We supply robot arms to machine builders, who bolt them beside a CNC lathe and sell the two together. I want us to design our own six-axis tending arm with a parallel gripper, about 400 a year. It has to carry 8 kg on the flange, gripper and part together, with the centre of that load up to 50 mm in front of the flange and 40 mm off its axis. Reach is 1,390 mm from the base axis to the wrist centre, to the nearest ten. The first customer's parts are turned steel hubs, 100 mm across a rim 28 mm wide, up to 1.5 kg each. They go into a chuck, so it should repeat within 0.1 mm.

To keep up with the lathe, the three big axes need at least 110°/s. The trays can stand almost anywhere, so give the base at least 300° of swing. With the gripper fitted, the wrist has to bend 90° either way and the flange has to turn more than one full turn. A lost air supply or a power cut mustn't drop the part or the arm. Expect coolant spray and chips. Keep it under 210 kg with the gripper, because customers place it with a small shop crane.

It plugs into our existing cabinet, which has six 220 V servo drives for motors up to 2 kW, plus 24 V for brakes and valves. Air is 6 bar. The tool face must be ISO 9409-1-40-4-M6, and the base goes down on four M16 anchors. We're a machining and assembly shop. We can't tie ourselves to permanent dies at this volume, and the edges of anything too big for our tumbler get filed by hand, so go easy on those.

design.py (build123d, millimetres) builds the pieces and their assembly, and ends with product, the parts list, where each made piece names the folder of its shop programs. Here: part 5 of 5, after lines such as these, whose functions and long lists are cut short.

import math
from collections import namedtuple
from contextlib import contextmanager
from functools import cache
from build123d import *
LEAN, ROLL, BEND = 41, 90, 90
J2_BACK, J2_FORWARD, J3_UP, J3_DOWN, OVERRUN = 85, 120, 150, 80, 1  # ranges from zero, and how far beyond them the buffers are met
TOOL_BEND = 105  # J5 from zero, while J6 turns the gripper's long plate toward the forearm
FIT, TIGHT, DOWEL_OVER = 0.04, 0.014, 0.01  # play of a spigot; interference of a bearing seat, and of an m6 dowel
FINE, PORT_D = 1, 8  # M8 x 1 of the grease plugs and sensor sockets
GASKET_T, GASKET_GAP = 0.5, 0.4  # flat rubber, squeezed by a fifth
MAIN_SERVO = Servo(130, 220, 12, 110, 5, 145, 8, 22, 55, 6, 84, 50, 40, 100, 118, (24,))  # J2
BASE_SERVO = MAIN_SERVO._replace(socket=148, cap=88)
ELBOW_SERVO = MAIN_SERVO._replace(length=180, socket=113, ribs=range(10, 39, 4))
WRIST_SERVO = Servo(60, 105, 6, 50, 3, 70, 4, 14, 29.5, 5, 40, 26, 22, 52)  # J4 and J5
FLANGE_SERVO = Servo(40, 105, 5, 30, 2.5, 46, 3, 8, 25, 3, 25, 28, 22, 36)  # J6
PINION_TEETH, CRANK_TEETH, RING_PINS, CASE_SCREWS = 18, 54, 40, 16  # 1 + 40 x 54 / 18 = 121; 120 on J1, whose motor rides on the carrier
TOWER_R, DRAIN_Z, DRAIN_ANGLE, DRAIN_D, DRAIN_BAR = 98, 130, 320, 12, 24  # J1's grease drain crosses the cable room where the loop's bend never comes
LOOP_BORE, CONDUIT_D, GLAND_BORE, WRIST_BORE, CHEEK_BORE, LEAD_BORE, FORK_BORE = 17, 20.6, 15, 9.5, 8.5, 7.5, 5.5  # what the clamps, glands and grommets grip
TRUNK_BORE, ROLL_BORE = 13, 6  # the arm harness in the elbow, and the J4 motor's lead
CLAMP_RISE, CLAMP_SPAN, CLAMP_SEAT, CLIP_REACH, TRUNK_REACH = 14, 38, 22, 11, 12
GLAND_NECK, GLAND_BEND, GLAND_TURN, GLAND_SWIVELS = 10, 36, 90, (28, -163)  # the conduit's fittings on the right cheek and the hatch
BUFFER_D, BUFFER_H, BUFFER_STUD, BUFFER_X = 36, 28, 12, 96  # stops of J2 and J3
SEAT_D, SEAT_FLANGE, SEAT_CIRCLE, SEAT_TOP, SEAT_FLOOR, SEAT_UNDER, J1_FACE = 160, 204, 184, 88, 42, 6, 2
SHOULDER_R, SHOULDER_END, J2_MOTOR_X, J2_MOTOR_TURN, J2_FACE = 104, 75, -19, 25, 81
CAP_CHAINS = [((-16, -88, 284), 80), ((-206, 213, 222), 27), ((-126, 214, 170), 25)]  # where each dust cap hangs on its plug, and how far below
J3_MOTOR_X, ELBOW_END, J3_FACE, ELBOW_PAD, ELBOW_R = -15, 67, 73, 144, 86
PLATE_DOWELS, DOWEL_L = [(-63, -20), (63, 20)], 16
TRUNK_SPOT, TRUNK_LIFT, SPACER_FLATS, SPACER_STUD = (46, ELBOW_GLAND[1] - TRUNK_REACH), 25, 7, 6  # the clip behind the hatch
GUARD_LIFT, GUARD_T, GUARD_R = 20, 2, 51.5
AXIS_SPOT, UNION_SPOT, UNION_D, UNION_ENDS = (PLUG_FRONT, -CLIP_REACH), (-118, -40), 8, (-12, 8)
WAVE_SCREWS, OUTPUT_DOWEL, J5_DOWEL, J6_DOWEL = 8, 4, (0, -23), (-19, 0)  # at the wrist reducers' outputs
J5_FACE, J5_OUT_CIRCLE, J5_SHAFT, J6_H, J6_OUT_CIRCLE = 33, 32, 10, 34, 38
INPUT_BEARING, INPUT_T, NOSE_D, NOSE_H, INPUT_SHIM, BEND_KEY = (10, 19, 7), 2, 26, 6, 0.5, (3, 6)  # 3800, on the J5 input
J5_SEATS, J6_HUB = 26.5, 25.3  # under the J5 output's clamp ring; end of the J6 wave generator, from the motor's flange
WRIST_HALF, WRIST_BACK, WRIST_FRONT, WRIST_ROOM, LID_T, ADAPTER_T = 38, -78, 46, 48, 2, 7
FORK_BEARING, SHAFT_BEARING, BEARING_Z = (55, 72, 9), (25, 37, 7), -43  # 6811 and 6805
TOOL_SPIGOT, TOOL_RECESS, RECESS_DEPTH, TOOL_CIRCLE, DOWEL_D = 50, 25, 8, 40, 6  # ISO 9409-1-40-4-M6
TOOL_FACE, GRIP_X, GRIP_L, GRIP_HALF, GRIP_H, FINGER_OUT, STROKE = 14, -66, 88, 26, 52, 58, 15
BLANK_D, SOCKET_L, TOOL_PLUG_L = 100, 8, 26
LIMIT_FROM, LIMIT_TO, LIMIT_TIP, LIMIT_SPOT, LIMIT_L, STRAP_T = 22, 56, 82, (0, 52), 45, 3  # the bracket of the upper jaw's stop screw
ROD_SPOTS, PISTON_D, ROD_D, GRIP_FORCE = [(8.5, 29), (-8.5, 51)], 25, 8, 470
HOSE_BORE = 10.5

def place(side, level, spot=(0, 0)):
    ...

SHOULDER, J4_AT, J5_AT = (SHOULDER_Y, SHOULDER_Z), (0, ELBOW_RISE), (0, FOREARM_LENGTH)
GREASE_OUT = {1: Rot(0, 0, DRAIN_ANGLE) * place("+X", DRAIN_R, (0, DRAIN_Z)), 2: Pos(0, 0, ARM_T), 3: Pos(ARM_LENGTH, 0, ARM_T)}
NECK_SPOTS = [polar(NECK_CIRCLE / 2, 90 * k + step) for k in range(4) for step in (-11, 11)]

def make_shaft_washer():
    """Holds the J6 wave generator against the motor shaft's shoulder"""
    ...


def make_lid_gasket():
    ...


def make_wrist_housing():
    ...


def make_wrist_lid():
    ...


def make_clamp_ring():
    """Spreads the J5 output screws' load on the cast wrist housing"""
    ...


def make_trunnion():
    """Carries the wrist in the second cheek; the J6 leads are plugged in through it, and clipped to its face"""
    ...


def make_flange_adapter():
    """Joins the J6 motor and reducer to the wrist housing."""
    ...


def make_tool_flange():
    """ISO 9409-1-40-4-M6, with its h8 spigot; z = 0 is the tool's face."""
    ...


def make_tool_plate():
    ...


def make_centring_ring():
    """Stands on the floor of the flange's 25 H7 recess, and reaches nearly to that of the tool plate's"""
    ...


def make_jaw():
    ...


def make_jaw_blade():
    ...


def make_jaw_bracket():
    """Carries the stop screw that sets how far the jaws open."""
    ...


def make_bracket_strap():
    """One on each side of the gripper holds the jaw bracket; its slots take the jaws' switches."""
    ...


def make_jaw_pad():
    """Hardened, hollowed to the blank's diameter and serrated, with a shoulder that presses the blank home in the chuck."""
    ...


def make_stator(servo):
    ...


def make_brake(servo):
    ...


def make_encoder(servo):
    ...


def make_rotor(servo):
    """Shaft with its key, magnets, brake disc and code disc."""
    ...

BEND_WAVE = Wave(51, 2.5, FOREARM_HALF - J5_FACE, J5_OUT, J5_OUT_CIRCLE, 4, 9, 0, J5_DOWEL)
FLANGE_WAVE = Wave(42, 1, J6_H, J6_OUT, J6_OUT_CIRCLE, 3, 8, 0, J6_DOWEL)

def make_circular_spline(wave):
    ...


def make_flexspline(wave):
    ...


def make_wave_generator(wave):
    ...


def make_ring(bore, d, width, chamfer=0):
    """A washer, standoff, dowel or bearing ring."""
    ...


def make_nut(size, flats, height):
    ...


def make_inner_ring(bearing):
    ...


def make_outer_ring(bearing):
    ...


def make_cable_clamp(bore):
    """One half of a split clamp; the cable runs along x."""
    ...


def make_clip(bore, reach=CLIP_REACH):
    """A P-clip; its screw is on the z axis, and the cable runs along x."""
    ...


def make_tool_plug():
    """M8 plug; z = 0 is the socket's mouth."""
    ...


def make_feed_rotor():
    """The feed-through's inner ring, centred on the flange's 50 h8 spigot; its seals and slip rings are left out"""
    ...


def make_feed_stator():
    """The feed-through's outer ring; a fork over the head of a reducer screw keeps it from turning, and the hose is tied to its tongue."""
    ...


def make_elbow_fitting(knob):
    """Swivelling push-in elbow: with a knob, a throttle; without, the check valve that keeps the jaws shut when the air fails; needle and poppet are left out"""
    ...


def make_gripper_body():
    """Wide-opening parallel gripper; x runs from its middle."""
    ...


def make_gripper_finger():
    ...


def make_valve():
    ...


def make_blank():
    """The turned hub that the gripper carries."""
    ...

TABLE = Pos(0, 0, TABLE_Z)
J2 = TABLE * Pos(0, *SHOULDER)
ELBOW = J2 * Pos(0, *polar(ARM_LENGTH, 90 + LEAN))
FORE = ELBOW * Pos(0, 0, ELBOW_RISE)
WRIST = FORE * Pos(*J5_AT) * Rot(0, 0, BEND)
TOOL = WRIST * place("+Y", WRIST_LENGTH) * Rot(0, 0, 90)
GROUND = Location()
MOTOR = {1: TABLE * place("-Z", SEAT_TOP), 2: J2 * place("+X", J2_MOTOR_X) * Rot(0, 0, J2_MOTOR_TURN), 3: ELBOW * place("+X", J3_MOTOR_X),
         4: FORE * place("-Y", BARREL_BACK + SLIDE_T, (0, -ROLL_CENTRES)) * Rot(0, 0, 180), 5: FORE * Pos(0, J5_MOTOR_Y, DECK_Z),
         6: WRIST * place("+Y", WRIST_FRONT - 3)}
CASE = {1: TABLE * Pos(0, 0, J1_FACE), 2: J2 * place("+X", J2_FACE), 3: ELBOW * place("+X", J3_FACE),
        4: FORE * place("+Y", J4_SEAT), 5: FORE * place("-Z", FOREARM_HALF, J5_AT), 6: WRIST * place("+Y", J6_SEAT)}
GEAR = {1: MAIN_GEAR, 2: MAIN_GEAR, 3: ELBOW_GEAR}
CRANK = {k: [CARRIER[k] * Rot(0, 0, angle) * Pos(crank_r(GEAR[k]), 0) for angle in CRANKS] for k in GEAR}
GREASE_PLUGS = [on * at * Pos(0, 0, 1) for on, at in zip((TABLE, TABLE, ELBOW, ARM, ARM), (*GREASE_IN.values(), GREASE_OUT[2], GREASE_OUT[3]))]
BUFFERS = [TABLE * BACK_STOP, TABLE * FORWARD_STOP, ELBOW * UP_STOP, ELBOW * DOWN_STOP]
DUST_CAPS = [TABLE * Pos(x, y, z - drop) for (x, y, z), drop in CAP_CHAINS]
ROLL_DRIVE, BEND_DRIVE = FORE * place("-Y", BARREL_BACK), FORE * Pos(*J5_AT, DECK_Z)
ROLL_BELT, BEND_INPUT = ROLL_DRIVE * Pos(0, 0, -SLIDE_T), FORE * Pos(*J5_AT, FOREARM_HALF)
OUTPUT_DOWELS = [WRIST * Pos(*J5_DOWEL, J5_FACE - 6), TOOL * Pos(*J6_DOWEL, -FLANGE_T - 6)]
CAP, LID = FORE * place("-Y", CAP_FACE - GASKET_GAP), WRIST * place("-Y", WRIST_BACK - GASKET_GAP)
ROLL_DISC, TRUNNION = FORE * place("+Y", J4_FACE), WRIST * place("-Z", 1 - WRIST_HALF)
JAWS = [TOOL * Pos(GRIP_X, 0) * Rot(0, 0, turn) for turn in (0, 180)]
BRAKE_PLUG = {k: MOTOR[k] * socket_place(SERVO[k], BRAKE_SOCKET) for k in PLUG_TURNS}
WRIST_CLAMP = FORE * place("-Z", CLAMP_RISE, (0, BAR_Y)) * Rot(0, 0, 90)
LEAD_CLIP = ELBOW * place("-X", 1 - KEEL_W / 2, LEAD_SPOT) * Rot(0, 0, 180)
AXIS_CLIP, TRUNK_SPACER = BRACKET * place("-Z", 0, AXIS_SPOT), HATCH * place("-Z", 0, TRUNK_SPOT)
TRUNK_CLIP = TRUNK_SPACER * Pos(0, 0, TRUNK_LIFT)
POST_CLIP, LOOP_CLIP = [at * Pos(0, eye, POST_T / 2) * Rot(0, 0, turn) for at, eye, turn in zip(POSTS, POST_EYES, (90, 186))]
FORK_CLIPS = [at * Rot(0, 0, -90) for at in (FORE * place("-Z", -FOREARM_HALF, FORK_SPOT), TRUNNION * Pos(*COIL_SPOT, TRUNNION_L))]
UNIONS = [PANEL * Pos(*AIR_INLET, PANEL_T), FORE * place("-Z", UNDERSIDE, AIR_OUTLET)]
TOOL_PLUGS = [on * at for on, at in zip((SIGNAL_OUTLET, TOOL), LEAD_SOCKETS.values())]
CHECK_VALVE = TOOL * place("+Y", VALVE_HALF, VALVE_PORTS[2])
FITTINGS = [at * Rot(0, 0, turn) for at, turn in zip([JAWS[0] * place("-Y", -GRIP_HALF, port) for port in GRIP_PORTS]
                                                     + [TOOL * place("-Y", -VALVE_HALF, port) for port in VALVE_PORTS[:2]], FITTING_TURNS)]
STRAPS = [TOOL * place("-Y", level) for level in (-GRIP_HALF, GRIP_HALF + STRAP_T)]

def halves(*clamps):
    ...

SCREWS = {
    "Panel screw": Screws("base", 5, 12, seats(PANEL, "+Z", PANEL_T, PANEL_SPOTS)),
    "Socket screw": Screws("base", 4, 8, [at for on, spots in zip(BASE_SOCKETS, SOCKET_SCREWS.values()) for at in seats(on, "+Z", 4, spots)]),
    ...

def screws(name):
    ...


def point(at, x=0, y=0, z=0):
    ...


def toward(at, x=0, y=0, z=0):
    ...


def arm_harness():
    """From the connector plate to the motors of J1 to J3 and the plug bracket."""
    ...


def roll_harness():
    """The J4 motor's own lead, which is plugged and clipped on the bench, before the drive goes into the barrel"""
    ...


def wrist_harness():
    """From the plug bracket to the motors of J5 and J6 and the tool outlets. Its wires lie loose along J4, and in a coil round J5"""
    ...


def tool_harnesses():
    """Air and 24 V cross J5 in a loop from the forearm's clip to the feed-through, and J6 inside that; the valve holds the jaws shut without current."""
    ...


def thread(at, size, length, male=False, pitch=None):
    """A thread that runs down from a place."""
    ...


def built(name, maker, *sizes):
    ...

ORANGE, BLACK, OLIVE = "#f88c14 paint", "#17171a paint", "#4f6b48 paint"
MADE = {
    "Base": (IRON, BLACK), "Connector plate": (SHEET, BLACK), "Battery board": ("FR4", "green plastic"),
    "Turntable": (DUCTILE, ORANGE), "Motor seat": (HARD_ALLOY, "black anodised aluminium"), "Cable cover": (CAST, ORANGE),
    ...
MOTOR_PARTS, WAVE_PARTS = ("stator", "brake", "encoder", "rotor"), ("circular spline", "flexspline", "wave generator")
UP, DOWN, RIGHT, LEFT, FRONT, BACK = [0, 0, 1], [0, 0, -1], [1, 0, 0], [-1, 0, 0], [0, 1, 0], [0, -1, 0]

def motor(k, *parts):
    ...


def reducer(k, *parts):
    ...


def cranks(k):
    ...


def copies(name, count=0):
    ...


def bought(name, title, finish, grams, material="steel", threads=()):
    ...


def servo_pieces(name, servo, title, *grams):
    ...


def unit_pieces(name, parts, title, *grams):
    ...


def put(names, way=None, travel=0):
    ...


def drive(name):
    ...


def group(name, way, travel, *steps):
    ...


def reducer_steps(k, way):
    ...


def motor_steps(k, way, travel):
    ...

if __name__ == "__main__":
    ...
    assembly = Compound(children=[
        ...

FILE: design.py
        BEND_INPUT * Pos(0, 0, NOSE_H) * built("Input shim", make_ring, J5_SHAFT + 0.1, 13.5, INPUT_SHIM),  # Input shim-1
        CASE[5] * built("Bend circular spline", make_circular_spline, BEND_WAVE),  # Bend circular spline-1
        CASE[5] * Rot(0, 0, -BEND) * built("Bend flexspline", make_flexspline, BEND_WAVE),  # Bend flexspline-1
        CASE[5] * Rot(0, 0, 180) * built("Bend wave generator", make_wave_generator, BEND_WAVE),  # Bend wave generator-1
        FORE * place("-Z", BEARING_Z, J5_AT) * built("Fork bearing inner", make_inner_ring, FORK_BEARING),  # Fork bearing inner-1
        FORE * place("-Z", BEARING_Z, J5_AT) * built("Fork bearing outer", make_outer_ring, FORK_BEARING),  # Fork bearing outer-1
        WRIST * built("Wrist housing", make_wrist_housing),  # Wrist housing-1
        WRIST * place("-Z", J5_SEATS) * built("Clamp ring", make_clamp_ring),  # Clamp ring-1
        *[at * built("Output dowel", make_ring, 0, OUTPUT_DOWEL + DOWEL_OVER, 12, 0.4) for at in OUTPUT_DOWELS],  # Output dowel
        LID * built("Wrist lid", make_wrist_lid),  # Wrist lid-1
        LID * Pos(0, 0, -GASKET_GAP) * built("Lid gasket", make_lid_gasket),  # Lid gasket-1
        TRUNNION * built("Trunnion", make_trunnion),  # Trunnion-1
        MOTOR[6] * built("Flange stator", make_stator, FLANGE_SERVO),  # Flange stator-1
        MOTOR[6] * built("Flange brake", make_brake, FLANGE_SERVO),  # Flange brake-1
        MOTOR[6] * built("Flange encoder", make_encoder, FLANGE_SERVO),  # Flange encoder-1
        MOTOR[6] * built("Flange rotor", make_rotor, FLANGE_SERVO),  # Flange rotor-1
        WRIST * place("+Y", WRIST_FRONT) * built("Flange adapter", make_flange_adapter),  # Flange adapter-1
        CASE[6] * built("Flange circular spline", make_circular_spline, FLANGE_WAVE),  # Flange circular spline-1
        CASE[6] * Rot(0, 0, 90) * built("Flange flexspline", make_flexspline, FLANGE_WAVE),  # Flange flexspline-1
        CASE[6] * built("Flange wave generator", make_wave_generator, FLANGE_WAVE),  # Flange wave generator-1
        MOTOR[6] * Pos(0, 0, J6_HUB) * built("Shaft washer", make_shaft_washer),  # Shaft washer-1
        TOOL * built("Tool flange", make_tool_flange),  # Tool flange-1
        TOOL * Pos(TOOL_CIRCLE / 2, 0, -8) * built("Tool dowel", make_ring, 0, DOWEL_D + DOWEL_OVER, DOWEL_L, 0.6),  # Tool dowel-1
        TOOL * built("Centring ring", make_centring_ring),  # Centring ring-1
        TOOL * built("Tool plate", make_tool_plate),  # Tool plate-1
        JAWS[0] * built("Gripper body", make_gripper_body),  # Gripper body-1
        *[at * built("Gripper finger", make_gripper_finger) for at in JAWS],  # Gripper finger
        JAWS[1] * built("Jaw", make_jaw),  # Jaw-1
        JAWS[0] * built("Jaw blade", make_jaw_blade),  # Jaw blade-1
        TOOL * built("Jaw bracket", make_jaw_bracket),  # Jaw bracket-1
        *[at * built("Bracket strap", make_bracket_strap) for at in STRAPS],  # Bracket strap
        TOOL * place("+X", LIMIT_TO, LIMIT_SPOT) * built("Lock nut", make_nut, 8, 13, 4),  # Lock nut-1
        *[at * built("Elbow fitting", make_elbow_fitting, True) for at in FITTINGS],  # Elbow fitting
        *[at * built("Jaw pad", make_jaw_pad) for at in JAWS],  # Jaw pad
        *[at * built("Wrist clamp", make_cable_clamp, WRIST_BORE) for at in halves(WRIST_CLAMP)],  # Wrist clamp
        LEAD_CLIP * built("Lead clip", make_clip, LEAD_BORE),  # Lead clip-1
        POST_CLIP * built("Post clip", make_clip, ROLL_BORE),  # Post clip-1
        AXIS_CLIP * built("Axis clip", make_clip, WRIST_BORE),  # Axis clip-1
        TRUNK_CLIP * built("Trunk clip", make_clip, TRUNK_BORE, TRUNK_REACH),  # Trunk clip-1
        *[at * built("Fork clip", make_clip, FORK_BORE) for at in FORK_CLIPS],  # Fork clip
        LOOP_CLIP * built("Hose clip", make_clip, HOSE_BORE),  # Hose clip-1
        TOOL * built("Feed-through rotor", make_feed_rotor),  # Feed-through rotor-1
        TOOL * built("Feed-through stator", make_feed_stator),  # Feed-through stator-1
        CHECK_VALVE * built("Check valve", make_elbow_fitting, False),  # Check valve-1
        TOOL * built("Valve", make_valve),  # Valve-1
        *[at * built("Tool plug", make_tool_plug) for at in TOOL_PLUGS],  # Tool plug
        JAWS[0] * built("Blank", make_blank),  # Blank-1
        *screws("Panel screw"),  # Panel screw
        *screws("Socket screw"),  # Socket screw
        *screws("Board screw"),  # Board screw
        *screws("Earth screw"),  # Earth screw
        *screws("Base earth screw"),  # Base earth screw
        *screws("Base clamp screw"),  # Base clamp screw
        *screws("J1 case screw"),  # J1 case screw
        *screws("J1 output screw"),  # J1 output screw
        *screws("Seat screw"),  # Seat screw
        *screws("Stop screw"),  # Stop screw
        *screws("Table clamp screw"),  # Table clamp screw
        *screws("Cable cover screw"),  # Cable cover screw
        *screws("J1 motor screw"),  # J1 motor screw
        *screws("J1 pinion screw"),  # J1 pinion screw
        *screws("J2 case screw"),  # J2 case screw
        *screws("J2 output screw"),  # J2 output screw
        *screws("J2 motor screw"),  # J2 motor screw
        *screws("J2 pinion screw"),  # J2 pinion screw
        *screws("Arm clamp screw"),  # Arm clamp screw
        *screws("J3 case screw"),  # J3 case screw
        *screws("J3 output screw"),  # J3 output screw
        *screws("J3 motor screw"),  # J3 motor screw
        *screws("J3 pinion screw"),  # J3 pinion screw
        *screws("Lead clip screw"),  # Lead clip screw
        *screws("Fork clip screw"),  # Fork clip screw
        *screws("Post clip screw"),  # Post clip screw
        *screws("Axis clip screw"),  # Axis clip screw
        *screws("Trunk clip screw"),  # Trunk clip screw
        *screws("Loop clip screw"),  # Loop clip screw
        *screws("Coil clip screw"),  # Coil clip screw
        *screws("Feed-through screw"),  # Feed-through screw
        *screws("Wrist clamp screw"),  # Wrist clamp screw
        *screws("Shelf screw"),  # Shelf screw
        *screws("J4 case screw"),  # J4 case screw
        *screws("J4 output screw"),  # J4 output screw
        *screws("J4 motor screw"),  # J4 motor screw
        *screws("J4 pulley screw"),  # J4 pulley screw
        *screws("Hub set screw"),  # Hub set screw
        *screws("Roll slide screw"),  # Roll slide screw
        *screws("Retainer screw"),  # Retainer screw
        *screws("Post screw"),  # Post screw
        *screws("Hose post screw"),  # Hose post screw
        *screws("Guard screw"),  # Guard screw
        *screws("Hatch screw"),  # Hatch screw
        *screws("Grease screw"),  # Grease screw
        *screws("Plate screw"),  # Plate screw
        *screws("Cap screw"),  # Cap screw
        *screws("Keel screw"),  # Keel screw
        *screws("Neck screw"),  # Neck screw
        *screws("Side cover screw"),  # Side cover screw
        *screws("Junction cover screw"),  # Junction cover screw
        *screws("J5 case screw"),  # J5 case screw
        *screws("J5 output screw"),  # J5 output screw
        *screws("J5 motor screw"),  # J5 motor screw
        *screws("J5 pulley screw"),  # J5 pulley screw
        *screws("Bend pulley screw"),  # Bend pulley screw
        *screws("Slide screw"),  # Slide screw
        *screws("Block screw"),  # Block screw
        *screws("Jack screw"),  # Jack screw
        *screws("Trunnion screw"),  # Trunnion screw
        *screws("Lid screw"),  # Lid screw
        *screws("J6 case screw"),  # J6 case screw
        *screws("J6 motor screw"),  # J6 motor screw
        *screws("J6 output screw"),  # J6 output screw
        *screws("Tool screw"),  # Tool screw
        *screws("J6 shaft screw"),  # J6 shaft screw
        *screws("Gripper screw"),  # Gripper screw
        *screws("Valve screw"),  # Valve screw
        *screws("Strap screw"),  # Strap screw
        *screws("Far strap screw"),  # Far strap screw
        *screws("Jaw stop screw"),  # Jaw stop screw
        *screws("Upper jaw screw"),  # Upper jaw screw
        *screws("Upper pad screw"),  # Upper pad screw
        *screws("Lower pad screw"),  # Lower pad screw
        *screws("Lower jaw screw"),  # Lower jaw screw
    ])

    CYCLOID_PARTS = ("reducer case", "reducer carrier", "reducer crank")
    GRIPPER = f"wide parallel air gripper, two {PISTON_D} cylinders a finger, {GRIP_FORCE} N at 6 bar, 16 stroke"
    FEED_THROUGH = "thin through-bore rotary feed-through: rotary union for one air way of 10 bar, and slip ring of two ways, 60 V 1 A"
    pieces = {
        **{name: {"folder": name.lower().replace(" ", "_"), "material": material, "finish": finish} for name, (material, finish) in MADE.items()},
        **{name: {"bought": f"{row.standard} M{row.size}x{row.length}",
                  "finish": "zinc steel" if any(word in name.lower() for word in ("motor", "grease", "earth", "j6 case")) else "blackened steel"}
           for name, row in SCREWS.items()},
        **servo_pieces("Base", BASE_SERVO, "130 frame 220 V 1.5 kW 5 N m 3000 rpm", 4700, 1700, 500, 2100),
        **servo_pieces("Shoulder", MAIN_SERVO, "130 frame 220 V 2 kW 6.4 N m 3000 rpm", 5100, 1700, 500, 2300),
        **servo_pieces("Elbow", ELBOW_SERVO, "130 frame 220 V 1 kW 3.2 N m 3000 rpm", 3200, 1600, 500, 1500),
        **servo_pieces("Wrist", WRIST_SERVO, "60 frame 220 V 200 W 0.64 N m 3000 rpm (5000 at most)", 620, 380, 80, 270),
        **servo_pieces("Flange", FLANGE_SERVO, "40 frame 220 V 100 W 0.32 N m 3000 rpm (5000 at most)", 340, 180, 50, 110),
        **unit_pieces("Main", CYCLOID_PARTS, "cycloidal RV reducer size 80, 121:1, 784 N m, with main bearings and seal", 3600, 5100, 240),
        **unit_pieces("Elbow", CYCLOID_PARTS, "cycloidal RV reducer size 25, 121:1, 245 N m, with main bearings and seal", 1400, 2400, 160),
        **unit_pieces("Roll", WAVE_PARTS, "hollow strain wave reducer size 25, 50:1, 39 N m, sealed, with crossed-roller bearing", 950, 850, 400),
        **unit_pieces("Bend", WAVE_PARTS, "flat strain wave reducer size 20, 80:1, 24 N m, sealed, with crossed-roller bearing", 380, 230, 110),
        **unit_pieces("Flange", WAVE_PARTS, "strain wave reducer size 17, 50:1, 16 N m, sealed, with crossed-roller bearing", 420, 220, 90),
        "Standoff": {"bought": "STANDOFF M3x8"},  # self-clinching; its head is left off
        "Earth nut": {"bought": "ISO4032 M5"}, "Lock nut": {"bought": "ISO4035 M8"}, "Slide washer": {"bought": "ISO7089 M4"},
        "Tool dowel": {"bought": "ISO2338 6x16"}, "Plate dowel": {"bought": "ISO2338 6x16"}, "Union nut": {"bought": "ISO4035 M8x1"},
        "Shaft bearing inner": {"bought": "BEARING 6805"}, "Shaft bearing outer": {"bought": "BEARING 6805"},
        "Main O-ring": {"bought": "ORING 156.8x2"}, "Elbow O-ring": {"bought": "ORING 118.8x2"},
        "Seat O-ring": {"bought": "ORING 127x2"}, "Motor O-ring": {"bought": "ORING 110x2"},
        **bought("Output dowel", "hardened dowel ISO 8734 4 x 12", "steel", 1.2),
        **bought("Guard spacer", f"hexagon spacer M4 x {GUARD_LIFT}, male and female", "zinc steel", 6, threads=[thread(GROUND, 4, SPACER_STUD, True)]),
        **bought("Trunk spacer", f"hexagon spacer M4 x {TRUNK_LIFT}, male and female", "zinc steel", 8, threads=[thread(GROUND, 4, SPACER_STUD, True)]),
        **unit_pieces("Fork bearing", ("inner", "outer"), "sealed ball bearing 6811-2RS, 55 x 72 x 9", 26, 57),
        **unit_pieces("Input bearing", ("inner", "outer"), "sealed double-row angular contact ball bearing 3800-2RS, 10 x 19 x 7", 3, 5),
        **bought("Input shim", "shim ring 10 x 13.5 x 0.5", "steel", 0.2),
        **bought("Eye shim", "shim washer 10.5 x 25, from a set of 0.1 to 0.8", "zinc steel", 1.6),
        **bought("Circlip", "circlip DIN 471 25 x 1.2", "blackened steel", 2, "spring steel"),
        **bought("Input circlip", "circlip for bores, flat wire snap ring SB 19 x 1", "blackened steel", 0.7, "spring steel"),
        **bought("Bend key", "parallel key DIN 6885 B 3x3x6", "steel", 0.4),
        **bought("Core plug", "cup plug DIN 443 36", "zinc steel", 16),
        **bought("Bung", "rubber plug for an 8 hole", "black rubber", 0.5, "rubber NBR"),
        **bought("Rim seal", "axial lip seal 334 x 347 x 8", "black rubber", 45, "rubber NBR"),
        **bought("Earth washer", "serrated lock washer DIN 6798 A 5.3", "zinc steel", 0.3),
        **bought("Guide bush", "wrapped steel bush with PTFE lining, ISO 3547, 16 x 18 x 10", "steel", 4),
        **bought("Shaft key", "parallel key DIN 6885 A 4x4x12", "steel", 1.4),
        **bought("Lip seal", "shaft lip seal 35 x 52 x 7", "black rubber", 12, "rubber FKM"),
        **bought("Face seal", "axial lip seal 118 x 143 x 4", "black rubber", 18, "rubber NBR"),
        **bought("Roll belt", "toothed belt HTD 235-5M-9", "black rubber", 8, "rubber CR"),
        **bought("Bend belt", "toothed belt HTD 500-5M-9", "black rubber", 18, "rubber CR"),
        **bought("Lifting eye", "eye bolt DIN 580 M10", "zinc steel", 100, threads=[thread(GROUND, 10, 17, True)]),
        **bought("Stop jacket", "polyurethane bush 24 x 40 x 23, 90 Shore A", "black rubber", 22, "rubber PU"),
        **bought("Buffer", "stop buffer 36 x 28, polyurethane 90 Shore A, with M8 stud", "black rubber", 55, "rubber PU", [thread(GROUND, 8, BUFFER_STUD, True)]),
        **bought("Grease plug", "taper screw plug DIN 906 M8 x 1", "blackened steel", 2, threads=[thread(GROUND, PORT_D, 8, True, FINE)]),
        **bought("Drain plug", "taper screw plug DIN 906 M12 x 1.5", "blackened steel", 6, threads=[thread(GROUND, DRAIN_D, 8, True)]),
        **bought("Conduit gland", f"{GLAND_TURN} degree swivel conduit fitting M20 x 1.5", "black plastic", 26, "PA6", [thread(GROUND, 20, 8, True)]),
        **bought("Cheek gland", "cable gland M16 x 1.5", "nickel", 22, "brass", [thread(GROUND, 16, 8, True)]),
        **bought("Riser grommet", "cable grommet for a 28 hole, 12 long", "black rubber", 7, "rubber NBR"),
        **bought("Trunk grommet", "split cable grommet for an 18 hole, 8 long", "black rubber", 2, "rubber NBR"),  # the slits are drawn shut
        **bought("Split grommet", "split cable grommet for a 14 hole, 8 long", "black rubber", 2, "rubber NBR"),
        **bought("Lead grommet", "cable grommet for a 14 hole, 5 long", "black rubber", 1, "rubber NBR"),
        **bought("Loop clamp", f"half of a split cable clamp {LOOP_BORE}", "black plastic", 8, "PA6"),
        **bought("Conduit clamp", f"half of a split conduit clamp {CONDUIT_D}", "black plastic", 8, "PA6"),
        **bought("Wrist clamp", f"half of a split cable clamp {WRIST_BORE}", "black plastic", 8, "PA6"),
        **bought("Lead clip", f"P-clip {LEAD_BORE}", "black plastic", 1, "PA6"),
        **bought("Fork clip", f"P-clip {FORK_BORE}", "black plastic", 1, "PA6"),
        **bought("Post clip", f"P-clip {ROLL_BORE}", "black plastic", 1, "PA6"),
        **bought("Axis clip", f"P-clip {WRIST_BORE}", "black plastic", 1, "PA6"),
        **bought("Trunk clip", f"P-clip {TRUNK_BORE}", "black plastic", 1, "PA6"),
        **bought("Hose clip", f"P-clip {HOSE_BORE}", "black plastic", 1, "PA6"),
        **bought("Dust cap", "protective cap MS25043 with chain", "aluminium", 12, "aluminium"),
        **bought("Power plug", "angled circular plug MS3108 18-10, 4 pins of size 12, 500 V 23 A, 35 A for seconds", OLIVE, 85, "aluminium",
                 [thread(Pos(0, 0, 13), 24, 13, pitch=1)]),
        **bought("Encoder plug", "angled circular plug MS3108, 10 pins", OLIVE, 85, "aluminium", [thread(Pos(0, 0, 13), 24, 13, pitch=1)]),
        **bought("Brake plug", "straight circular plug M12, 2 pins", "black plastic", 18, "PA6", [thread(Pos(0, 0, 9), 12, 9, pitch=1)]),
        **bought("Power socket", "heavy-duty modular bulkhead socket 16B, 400 V, 12 crimp pins of 40 A, 12 of 10 A, two earth terminals", "grey paint", 280, "aluminium"),
        **bought("Signal socket", "heavy-duty bulkhead socket 6B, 55 crimp pins and screen, coded", "grey paint", 150, "aluminium"),
        **bought("Air union", "push-in bulkhead union M6, 6 and 4 mm tube", "nickel", 12, "brass", [thread(GROUND, 6, 5, True)]),
        **bought("Elbow union", "push-in bulkhead union M8 x 1, 4 mm tube", "nickel", 6, "brass", [thread(GROUND, UNION_D, -UNION_ENDS[0], True, FINE)]),
        **bought("Tool socket", "bulkhead feed-through socket M8, 4 pins", "nickel", 8, "brass", [thread(GROUND, 8, 8, True, FINE)]),
        **bought("Tool plug", "straight circular plug M8, 4 pins", "black plastic", 5, "PA6", [thread(Pos(0, 0, 1), 8, 7, pitch=FINE)]),
        **bought("Gripper body", GRIPPER, "#a5694a paint", 620, "aluminium"),
        **bought("Gripper finger", GRIPPER, "aluminium", 180),
        **bought("Feed-through rotor", FEED_THROUGH, BLACK, 90, "aluminium"),
        **bought("Feed-through stator", FEED_THROUGH, BLACK, 105, "aluminium"),
        **bought("Elbow fitting", "push-in elbow with throttle, M5, for 6 mm tube", "#d8d2b8 plastic", 9, "PBT", [thread(GROUND, 5, 4, True)]),
        **bought("Check valve", "elbow non-return valve M5, push-in for 6 mm tube", "nickel", 20, "brass", [thread(GROUND, 5, 4, True)]),
        **bought("Valve", "pneumatic 5/2 valve with 24 V 0.4 W pilot solenoid and return spring", "#5c5548 paint", 150, "aluminium"),
        "Blank": {"bought": f"turned steel hub {BLANK_D} x 32", "finish": "blackened steel", "material": "steel", "grams": 1310, "prop": True},
    }
    bodies = {
        "base": ["Base-1"],
        "turntable": ["Turntable-1", "Motor seat-1", "Cable cover-1", "Stop pin-1", "Stop jacket-1", "Conduit gland-1", "Cheek gland-1", "Riser grommet-1",
                      "Pilot ring-1", "Seat O-ring-1", "Motor O-ring-1", "Loop clamp-3", "Loop clamp-4", *copies("Bung", 3), *copies("Dust cap", 3),
                      *reducer(1, "reducer carrier"), *reducer(2, "reducer case", "O-ring"), *motor(1), *motor(2),
                      *[copy for name in ("Buffer", "Grease plug", "Lifting eye", "Eye shim", "Lip seal", "Power plug", "Encoder plug", "Brake plug")
                        for copy in copies(name, 2)]],
        "lower arm": ["Lower arm-1", *copies("Conduit clamp", 2), *copies("Core plug", 2), "Grease plug-4", "Grease plug-5",
                      *reducer(2, "reducer carrier"), *reducer(3, "reducer carrier")],
        "elbow": ["Elbow housing-1", "Shelf-1", "Motor plate-1", "Rear cap-1", "Cap gasket-1", "Grease plug-3", "Conduit gland-2", "Trunk grommet-1", "Split grommet-1",
                  "Lead grommet-1", "Lip seal-3", "Shaft bearing outer-1", "Roll belt-1", "Roll circular spline-1", "Power plug-3", "Encoder plug-3",
                  "Brake plug-3", "Lead clip-1", "Buffer-3", "Buffer-4", "Hatch-1", "Hatch gasket-1", "Roll slide-1", "Bearing retainer-1", "Harness post-1",
                  "Belt guard-1", "Plug bracket-1", "Elbow union-1", "Union nut-1", "Trunk spacer-1", "Trunk clip-1", "Axis clip-1", "Post clip-1",
                  *copies("Guard spacer", 4), *copies("Plate dowel", 2), *copies("Slide washer", 4), *reducer(3, "reducer case", "O-ring"), *motor(3), *motor(4)],
        "forearm": ["Forearm-1", "Roll flexspline-1", "Roll disc-1", "Face seal-1", "Guide tube-1", *copies("Guide bell", 2), "Belt cover-1", "Junction cover-1",
                    "Cover gasket-1", "Cover gasket-2", "Air union-2", "Tool socket-1", "Tool plug-1", "Motor slide-1", "Tension block-1", "Bend belt-1",
                    "Bend circular spline-1", "Input flange-1", "Input bearing outer-1", "Fork bearing outer-1", *copies("Wrist clamp", 2), "Fork clip-1",
                    "Input circlip-1", "Hose post-1", "Hose clip-1", *motor(5)],
        "wrist": ["Wrist housing-1", "Wrist lid-1", "Lid gasket-1", "Trunnion-1", "Fork bearing inner-1", "Bend flexspline-1", "Flange adapter-1",
                  "Flange circular spline-1", "Clamp ring-1", "Output dowel-1", "Fork clip-2", "Feed-through stator-1", *motor(6)],
        "flange": ["Tool flange-1", "Flange flexspline-1", "Output dowel-2", "Tool dowel-1", "Tool plate-1", "Gripper body-1", "Valve-1", "Check valve-1",
                   "Centring ring-1", "Tool plug-2", "Feed-through rotor-1", "Jaw bracket-1", "Lock nut-1", *copies("Bracket strap", 2), *copies("Elbow fitting", 4)],
        "upper jaw": ["Gripper finger-1", "Jaw blade-1", "Jaw pad-1"],
        "lower jaw": ["Gripper finger-2", "Jaw-1", "Jaw pad-2", "Blank-1"],
        **{f"J{k} rotor": motor(k, "rotor") + reducer(k, "pinion") for k in GEAR},
        **{f"J{k} crank {n + 1}": [name] for k in GEAR for n, name in enumerate(cranks(k))},
        "J4 rotor": [*motor(4, "rotor"), "Motor pulley-1", "Pulley washer-1"],
        "J4 input": ["Roll wave generator-1", "Roll shaft-1", *copies("Shaft key", 2), "Circlip-1", "Shaft bearing inner-1", "Roll pulley-1", "Guide bush-1"],
        "J5 rotor": [*motor(5, "rotor"), "Motor pulley-2", "Pulley washer-2"],
        "J5 input": ["Bend wave generator-1", "Bend pulley-1", "Bend key-1", "Input bearing inner-1", "Input shim-1", "Pulley washer-3"],
        "J6 rotor": [*motor(6, "rotor"), "Flange wave generator-1", "Shaft washer-1"],
    }
    for name, row in SCREWS.items():
        bodies[row.body] += copies(name)

    def hinge(name, on, at, moves=None, **more):
        return {"name": name, "type": "hinge", "on": on, "moves": moves or name, "at": point(at), "axis": toward(at, z=1), **more}

    SPUR = CRANK_TEETH / PINION_TEETH
    product = {
        "name": "Six-axis machine tending robot arm, 8 kg",
        "yearly": 400,
        "pieces": pieces,
        "bodies": bodies,
        "stands": False,
        "mounted": ["Base-1"],
        "joins": [
            *[[name, "Connector plate-1", "press"] for name in copies("Standoff", 4)],
            ["Lip seal-1", "Motor seat-1", "press"], ["Lip seal-2", "Turntable-1", "press"], ["Lip seal-3", "Elbow housing-1", "press"],
            ["Face seal-1", "Roll disc-1", "press"], ["Guide tube-1", "Roll disc-1", "glue"], ["Guide bush-1", "Roll shaft-1", "press"],
            ["Shaft bearing inner-1", "Roll shaft-1", "press"], ["Shaft bearing outer-1", "Motor plate-1", "press"],
            ["Fork bearing inner-1", "Trunnion-1", "glue"],  # slides to its place, so that it doesn't fight the reducer's bearing
            ["Fork bearing outer-1", "Forearm-1", "press"], ["Tool dowel-1", "Tool flange-1", "press"],
            ["Trunk grommet-1", "Motor plate-1", "press"], ["Split grommet-1", "Motor plate-1", "press"], ["Lead grommet-1", "Rear cap-1", "press"],
            *[[name, "Elbow housing-1", "press"] for name in copies("Plate dowel", 2)],
            ["Rim seal-1", "Base-1", "press"], *[[name, "Turntable-1", "press"] for name in ("Riser grommet-1", *copies("Bung", 3))],
            *[[name, "Lower arm-1", "press"] for name in copies("Core plug", 2)], *[[name, "Guide tube-1", "press"] for name in copies("Guide bell", 2)],
            ["Circlip-1", "Roll shaft-1", "snap"], ["Input bearing outer-1", "Input flange-1", "press"], ["Input circlip-1", "Input flange-1", "snap"],
            ["Output dowel-1", "Wrist housing-1", "press"], ["Output dowel-2", "Tool flange-1", "press"],
            ["Blank-1", "Jaw pad-2", "rests"],  # the air squeezes it between both pads
        ],
        # The zero pose has the lower arm upright and the forearm level. The ranges are the bare arm's; the gripper's narrower limits stand with the tool,
        # and the controller stops J3's upward swing sooner, at the angle measured on the first arm, to spare the conduit
        "joints": [
            hinge("J1", "base", TABLE, "turntable", range=[-170, 170]),
            hinge("J2", "turntable", J2 * place("-X", J2_FACE), "lower arm", range=[LEAN - J2_BACK, LEAN + J2_FORWARD]),
            hinge("J3", "lower arm", ELBOW * place("-X", J3_FACE), "elbow", range=[-J3_UP - LEAN, J3_DOWN - LEAN]),
            hinge("J4", "elbow", ROLL_DISC, "forearm", range=[-180 - ROLL, 180 - ROLL]),
            hinge("J5", "forearm", WRIST, "wrist", range=[-135 - BEND, 135 - BEND]),
            hinge("J6", "wrist", TOOL, "flange", range=[-360, 360]),
            hinge("J1 rotor", "turntable", TABLE * Pos(0, 0, SEAT_TOP)),
            *[hinge(f"J{k} rotor", on, MOTOR[k]) for k, on in enumerate(("turntable", "elbow", "elbow", "forearm", "wrist"), 2)],
            *[hinge(f"J{k} crank {n + 1}", "turntable" if k == 1 else "lower arm", at) for k in GEAR for n, at in enumerate(CRANK[k])],
            hinge("J4 input", "elbow", ROLL_DRIVE), hinge("J5 input", "forearm", BEND_DRIVE),
            *[{"name": name, "type": "slide", "on": "flange", "moves": name, "at": point(at), "axis": toward(at, x=1), "range": [0, STROKE]}
              for name, at in zip(("upper jaw", "lower jaw"), JAWS)],
        ],
        "couples": [
            *[{"follows": f"J{k} crank {n + 1}", "drive": f"J{k}", "ratio": RING_PINS * (1 if k == 2 else -1),
               "between": [name, *reducer(k, "reducer case" if k == 3 else "reducer carrier")], "unit": True} for k in GEAR for n, name in enumerate(cranks(k))],
            *[{"follows": f"J{k} rotor", "drive": f"J{k} crank 1", "ratio": -SPUR - (k > 1) / RING_PINS, "between": [*reducer(k, "pinion"), cranks(k)[0]]}
              for k in GEAR],
            {"follows": "J4 input", "drive": "J4", "ratio": 50, "between": reducer(4, "wave generator", "flexspline"), "unit": True},
            {"follows": "J5 input", "drive": "J5", "ratio": -80, "between": reducer(5, "wave generator", "flexspline"), "unit": True},
            {"follows": "J6 rotor", "drive": "J6", "ratio": -50, "between": reducer(6, "wave generator", "flexspline"), "unit": True},
            {"follows": "J4 rotor", "drive": "J4 input", "between": ["Motor pulley-1", "Roll pulley-1"], "belt": "Roll belt-1"},
            {"follows": "J5 rotor", "drive": "J5 input", "between": ["Motor pulley-2", "Bend pulley-1"], "belt": "Bend belt-1"},
        ],
        # Rated and peak torque: the lesser of the reducer's rating and of motor x ratio x efficiency (0.8 cycloidal, 0.7 strain wave)
        "drives": [
            *[{"joint": f"J{k}", "by": motor(k, "stator", "rotor"), "rated": rated, "peak": peak, "speed": speed, "brake": True}
              for k, rated, peak, speed in ((1, 480, 1440, 130), (2, 615, 1850, 130), (3, 245, 612, 130), (4, 39, 98, 270), (5, 24, 51, 170), (6, 11, 33, 450))],
            *[{"joint": name, "by": ["Gripper body-1", f"Gripper finger-{n}"], "rated": GRIP_FORCE, "peak": GRIP_FORCE, "speed": 100}
              for n, name in ((1, "upper jaw"), (2, "lower jaw"))],
        ],
        "tolerances": {"together": [["Motor plate", "Elbow housing"]]},  # their dowel holes are reamed with the bearing seat clocked to the J4 seat
        "harnesses": [arm_harness(), roll_harness(), wrist_harness(), *tool_harnesses()],
        "cables": [{"d": 2, "finish": "steel", "through": [["turntable", point(at, z=rise), DOWN] for rise in (drop, 0)]}
                   for at, (_, drop) in zip(DUST_CAPS, CAP_CHAINS)],  # the dust caps' chains
        "tools": [{"on": "Tool flange-1", "at": point(TOOL), "payload_kg": 8,
                   "soft_limits": {"J5": [-TOOL_BEND - BEND, TOOL_BEND - BEND]}}],
        "spec": {"grams": 184000,  # the arm's 180 kg, with the gripper and its blank
                 "flows": [{"of": "air", "bar": 6, "bore": 2, "in": point(UNIONS[0], z=14), "out": point(FITTINGS[0], z=-2)}]},
        "order": [
            put("Base-1"), put("Drain plug-1", toward(GREASE_OUT[1], z=1), 30), put("Earth washer-2", UP, 200), put("Rim seal-1", UP, 20), *reducer_steps(1, UP),
            # The arm harness's loop is laid in the open base, and clamped under the turntable while that hangs on the hoist
            put("Loop clamp-1", UP, 200), put("Loop clamp-2", UP, 200), drive("Base clamp screw"), drive("Base earth screw"),
            *group("turntable", UP, 60, put("Turntable-1"), put("Motor seat-1", DOWN, 110), drive("Seat screw"), put(["Riser grommet-1", *copies("Bung", 3)], UP, 20),
                   put(["Loop clamp-3", "Stop jacket-1"], DOWN, 40), put(["Loop clamp-4", "Stop pin-1"], DOWN, 60), drive("Table clamp screw"), drive("Stop screw"),
                   *[put(f"Buffer-{n}", toward(BUFFERS[n - 1], z=1), 30) for n in (1, 2)]),
            drive("J1 output screw"), *group("pilot ring", UP, 520, put("Pilot ring-1"), put("Seat O-ring-1", DOWN, 10), put("Motor O-ring-1", UP, 10)),
            *motor_steps(1, UP, 520), put("Conduit gland-1", RIGHT, 60), put("Cheek gland-1", LEFT, 30),
            *reducer_steps(2, RIGHT), *motor_steps(2, LEFT, 240), put("Lower arm-1", RIGHT, 90), drive("J2 output screw"), put(copies("Core plug", 2), RIGHT, 20),
            *group("elbow", LEFT, 90, put("Elbow housing-1"), *reducer_steps(3, RIGHT), *motor_steps(3, LEFT, 170), put("Grease plug-3", FRONT, 100),
                   *[put(f"Buffer-{n}", toward(BUFFERS[n - 1], z=1), 30) for n in (3, 4)]),
            drive("J3 output screw"), put(copies("Plate dowel", 2), BACK, 20),
            *group("J4 drive", BACK, 190, put("Motor plate-1"),
                   *group("roll shaft", FRONT, 40, put("Roll shaft-1"), put(["Shaft bearing inner-1", "Shaft bearing outer-1"], BACK, 30),
                          put(copies("Shaft key", 2), UP, 20), put("Guide bush-1", BACK, 20)),
                   put("Bearing retainer-1", FRONT, 170), drive("Retainer screw"),
                   *group("J4 motor", FRONT, 40, put("Roll slide-1"), put(motor(4, *MOTOR_PARTS), FRONT, 40), drive("J4 motor screw")),
                   put(["Roll pulley-1", *copies("Slide washer", 4)], BACK, 30), put("Circlip-1", BACK, 10), put("Motor pulley-1", BACK, 40), put("Roll belt-1", BACK, 20),
                   put("Pulley washer-1", BACK, 20), drive("J4 pulley screw"), drive("Roll slide screw"),
                   put("Harness post-1", FRONT, 30), drive("Post screw"), put("Post clip-1", LEFT, 20), drive("Post clip screw"), put("Split grommet-1", BACK, 30)),
            # The hub's set screw is reached through the hatch
            drive("Plate screw"), put(reducer(4, *WAVE_PARTS), FRONT, 70), drive("J4 case screw"), drive("Hub set screw"), drive("Grease screw"),
            *group("J4 output", FRONT, 270, put("Roll disc-1"), put("Face seal-1", BACK, 20), put("Guide tube-1", BACK, 30), put("Guide bell-2", FRONT, 20)),
            drive("J4 output screw"), put("Guide bell-1", BACK, 20),
            # The arm harness is clipped to the hatch outside, and its bare contacts are drawn through the motor plate as the hatch goes on
            put("Conduit clamp-1", RIGHT, 30), put("Conduit clamp-2", RIGHT, 30), drive("Arm clamp screw"), put("Hatch gasket-1", RIGHT, 30),
            *group("hatch", RIGHT, 60, put("Hatch-1"), put("Conduit gland-2", RIGHT, 30), put("Trunk spacer-1", LEFT, 20), put("Trunk clip-1", LEFT, 20),
                   drive("Trunk clip screw")),
            drive("Hatch screw"), put(["Trunk grommet-1", *copies("Guard spacer", 4)], BACK, 40), put("Belt guard-1", BACK, 30),
            *group("plug bracket", BACK, 30, put("Plug bracket-1"), put("Elbow union-1", RIGHT, 20), put("Union nut-1", LEFT, 20)), drive("Guard screw"),
            *group("forearm", FRONT, 30, put("Forearm-1"), put("Wrist housing-1", FRONT, 100), put("Output dowel-1", UP, 40), put(reducer(5, *WAVE_PARTS), UP, 40),
                   *group("J5 input", UP, 30, put("Input flange-1"), put(["Input bearing inner-1", "Input bearing outer-1"], UP, 20), put("Input circlip-1", UP, 10)),
                   drive("J5 case screw"), put("Clamp ring-1", DOWN, 90), drive("J5 output screw"), put(["Fork bearing inner-1", "Fork bearing outer-1"], DOWN, 30),
                   put("Trunnion-1", DOWN, 40), drive("Trunnion screw"),
                   *group("J6 motor", LEFT, 130, put("Flange adapter-1"), put(motor(6, *MOTOR_PARTS), RIGHT, 40), drive("J6 motor screw"),
                          put("Flange wave generator-1", LEFT, 30), put("Shaft washer-1", LEFT, 10), drive("J6 shaft screw")),
                   put(reducer(6, *WAVE_PARTS[:2]), LEFT, 40), drive("J6 case screw"),
                   *group("tool flange", LEFT, 20, put("Tool flange-1"), put("Output dowel-2", RIGHT, 20), put("Tool dowel-1", LEFT, 20)),
                   drive("J6 output screw"), put("Lid gasket-1", RIGHT, 20), put("Wrist lid-1", RIGHT, 20), drive("Lid screw"),
                   *group("J5 motor", UP, 140, put("Motor slide-1"), put(motor(5, *MOTOR_PARTS), DOWN, 40), drive("J5 motor screw"),
                          put("Motor pulley-2", UP, 40)),
                   put(["Tension block-1", "Input shim-1"], UP, 40), drive("Block screw"), put("Bend key-1", UP, 20), put("Bend belt-1", UP, 20), put("Bend pulley-1", UP, 30),
                   put(["Pulley washer-2", "Pulley washer-3"], UP, 20), drive("J5 pulley screw"), drive("Bend pulley screw"),
                   drive("Jack screw"), drive("Slide screw")),
            *[{"put": [name], "path": [[0, 20, 0], [x, 0, z]]} for name, (x, z) in zip(copies("Neck screw"), NECK_SPOTS)],
            # The wrist harness is drawn in from the rear, lead by lead, and clamped with J4 and J5 at their zeros; unplugged, its tails let the J4 belt pass
            put("Wrist clamp-1", DOWN, 80), put("Wrist clamp-2", DOWN, 80), drive("Wrist clamp screw"), put("Axis clip-1", LEFT, 30), drive("Axis clip screw"),
            put(copies("Fork clip", 2), DOWN, 30), drive("Fork clip screw"), drive("Coil clip screw"),
            put("Cap gasket-1", BACK, 100), *group("rear cap", BACK, 100, put("Rear cap-1"), put("Lead grommet-1", LEFT, 40)), drive("Cap screw"), drive("Keel screw"),
            put("Lead clip-1", LEFT, 40), drive("Lead clip screw"),
            *[put([f"{kind} plug-{k}" for kind in ("Power", "Encoder", "Brake")], toward(BRAKE_PLUG[k], z=1), 20) for k in GEAR],
            put("Dust cap-1", BACK, 180), put(["Dust cap-2", "Dust cap-3"], DOWN, 40), put("Panel gasket-1", BACK, 20),

            *group("connector plate", BACK, 40, put("Connector plate-1"), put(copies("Standoff", 4), BACK, 20),
                   put(["Power socket-1", "Signal socket-1", "Air union-1"], BACK, 30), drive("Socket screw"),
                   put(["Battery board-1", "Earth washer-1"], FRONT, 20), drive("Board screw"), drive("Earth screw"), put("Earth nut-1", BACK, 40)),
            drive("Panel screw"),
            {"put": ["Cable cover-1"], "path": [[0, 0, 3], [0, -120, 0]]}, drive("Cable cover screw"),
            put("Cover gasket-1", UP, 30), put("Belt cover-1", UP, 30), drive("Side cover screw"), put("Cover gasket-2", DOWN, 30),
            *group("junction cover", DOWN, 30, put("Junction cover-1"), put(["Air union-2", "Tool socket-1", "Hose post-1"], DOWN, 30), drive("Hose post screw"),
                   put("Hose clip-1", LEFT, 20), drive("Loop clip screw")),
            drive("Junction cover screw"),
            put("Shelf-1", UP, 20), drive("Shelf screw"), put(copies("Eye shim", 2), UP, 25), put(copies("Lifting eye", 2), UP, 25),
            *[put(f"Grease plug-{n}", toward(GREASE_PLUGS[n - 1], z=1), 30) for n in (1, 2)], put(["Grease plug-4", "Grease plug-5"], RIGHT, 40),
            put("Centring ring-1", LEFT, 20),
            *group("tool plate", LEFT, 50, put("Tool plate-1"), put(["Feed-through rotor-1", "Feed-through stator-1"], RIGHT, 20), drive("Feed-through screw")),
            drive("Tool screw"),
            put(["Gripper body-1", "Gripper finger-1", "Gripper finger-2"], LEFT, 30), drive("Gripper screw"),
            *group("upper jaw", LEFT, 90, put("Jaw blade-1"), put("Jaw pad-1", DOWN, 20), drive("Upper pad screw")), drive("Upper jaw screw"),
            *group("lower jaw", LEFT, 90, put("Jaw-1"), put("Jaw pad-2", UP, 20), drive("Lower pad screw")), drive("Lower jaw screw"),
            put("Jaw bracket-1", LEFT, 90), put("Bracket strap-1", BACK, 20), drive("Strap screw"), put("Bracket strap-2", FRONT, 20), drive("Far strap screw"),
            drive("Jaw stop screw"), put("Lock nut-1", UP, 20),
            put("Valve-1", LEFT, 30), drive("Valve screw"), put("Check valve-1", FRONT, 20), put(copies("Elbow fitting", 4), BACK, 20),
            *[put(f"Tool plug-{n}", toward(at, z=1), 20) for n, at in enumerate(TOOL_PLUGS, 1)], put("Blank-1", LEFT, 50),
        ],
        "show": [
            {"move": {"J1": -25, "J2": -8, "J3": 12, "J5": -20}, "seconds": 0.7},
            {"move": {"J1": -100, "J2": 55, "J3": -30, "J4": -180, "J5": -15, "J6": 90}, "seconds": 1.3},
            {"move": {"J2": 85, "J3": -30, "J5": -55}, "seconds": 0.7},
            {"move": {"upper jaw": STROKE, "lower jaw": STROKE}, "seconds": 0.3},
            {"move": {"upper jaw": 0, "lower jaw": 0}, "seconds": 0.3},
            {"move": {"J1": -40, "J2": 20, "J3": -25, "J4": -60, "J5": -70, "J6": -120}, "seconds": 1.3},
            {"move": {"J1": 0, "J2": 25, "J3": -20, "J4": 0, "J5": 0, "J6": 0}, "seconds": 1},
            {"move": {"J2": 0, "J3": 0}, "seconds": 0.6},
        ],
    }
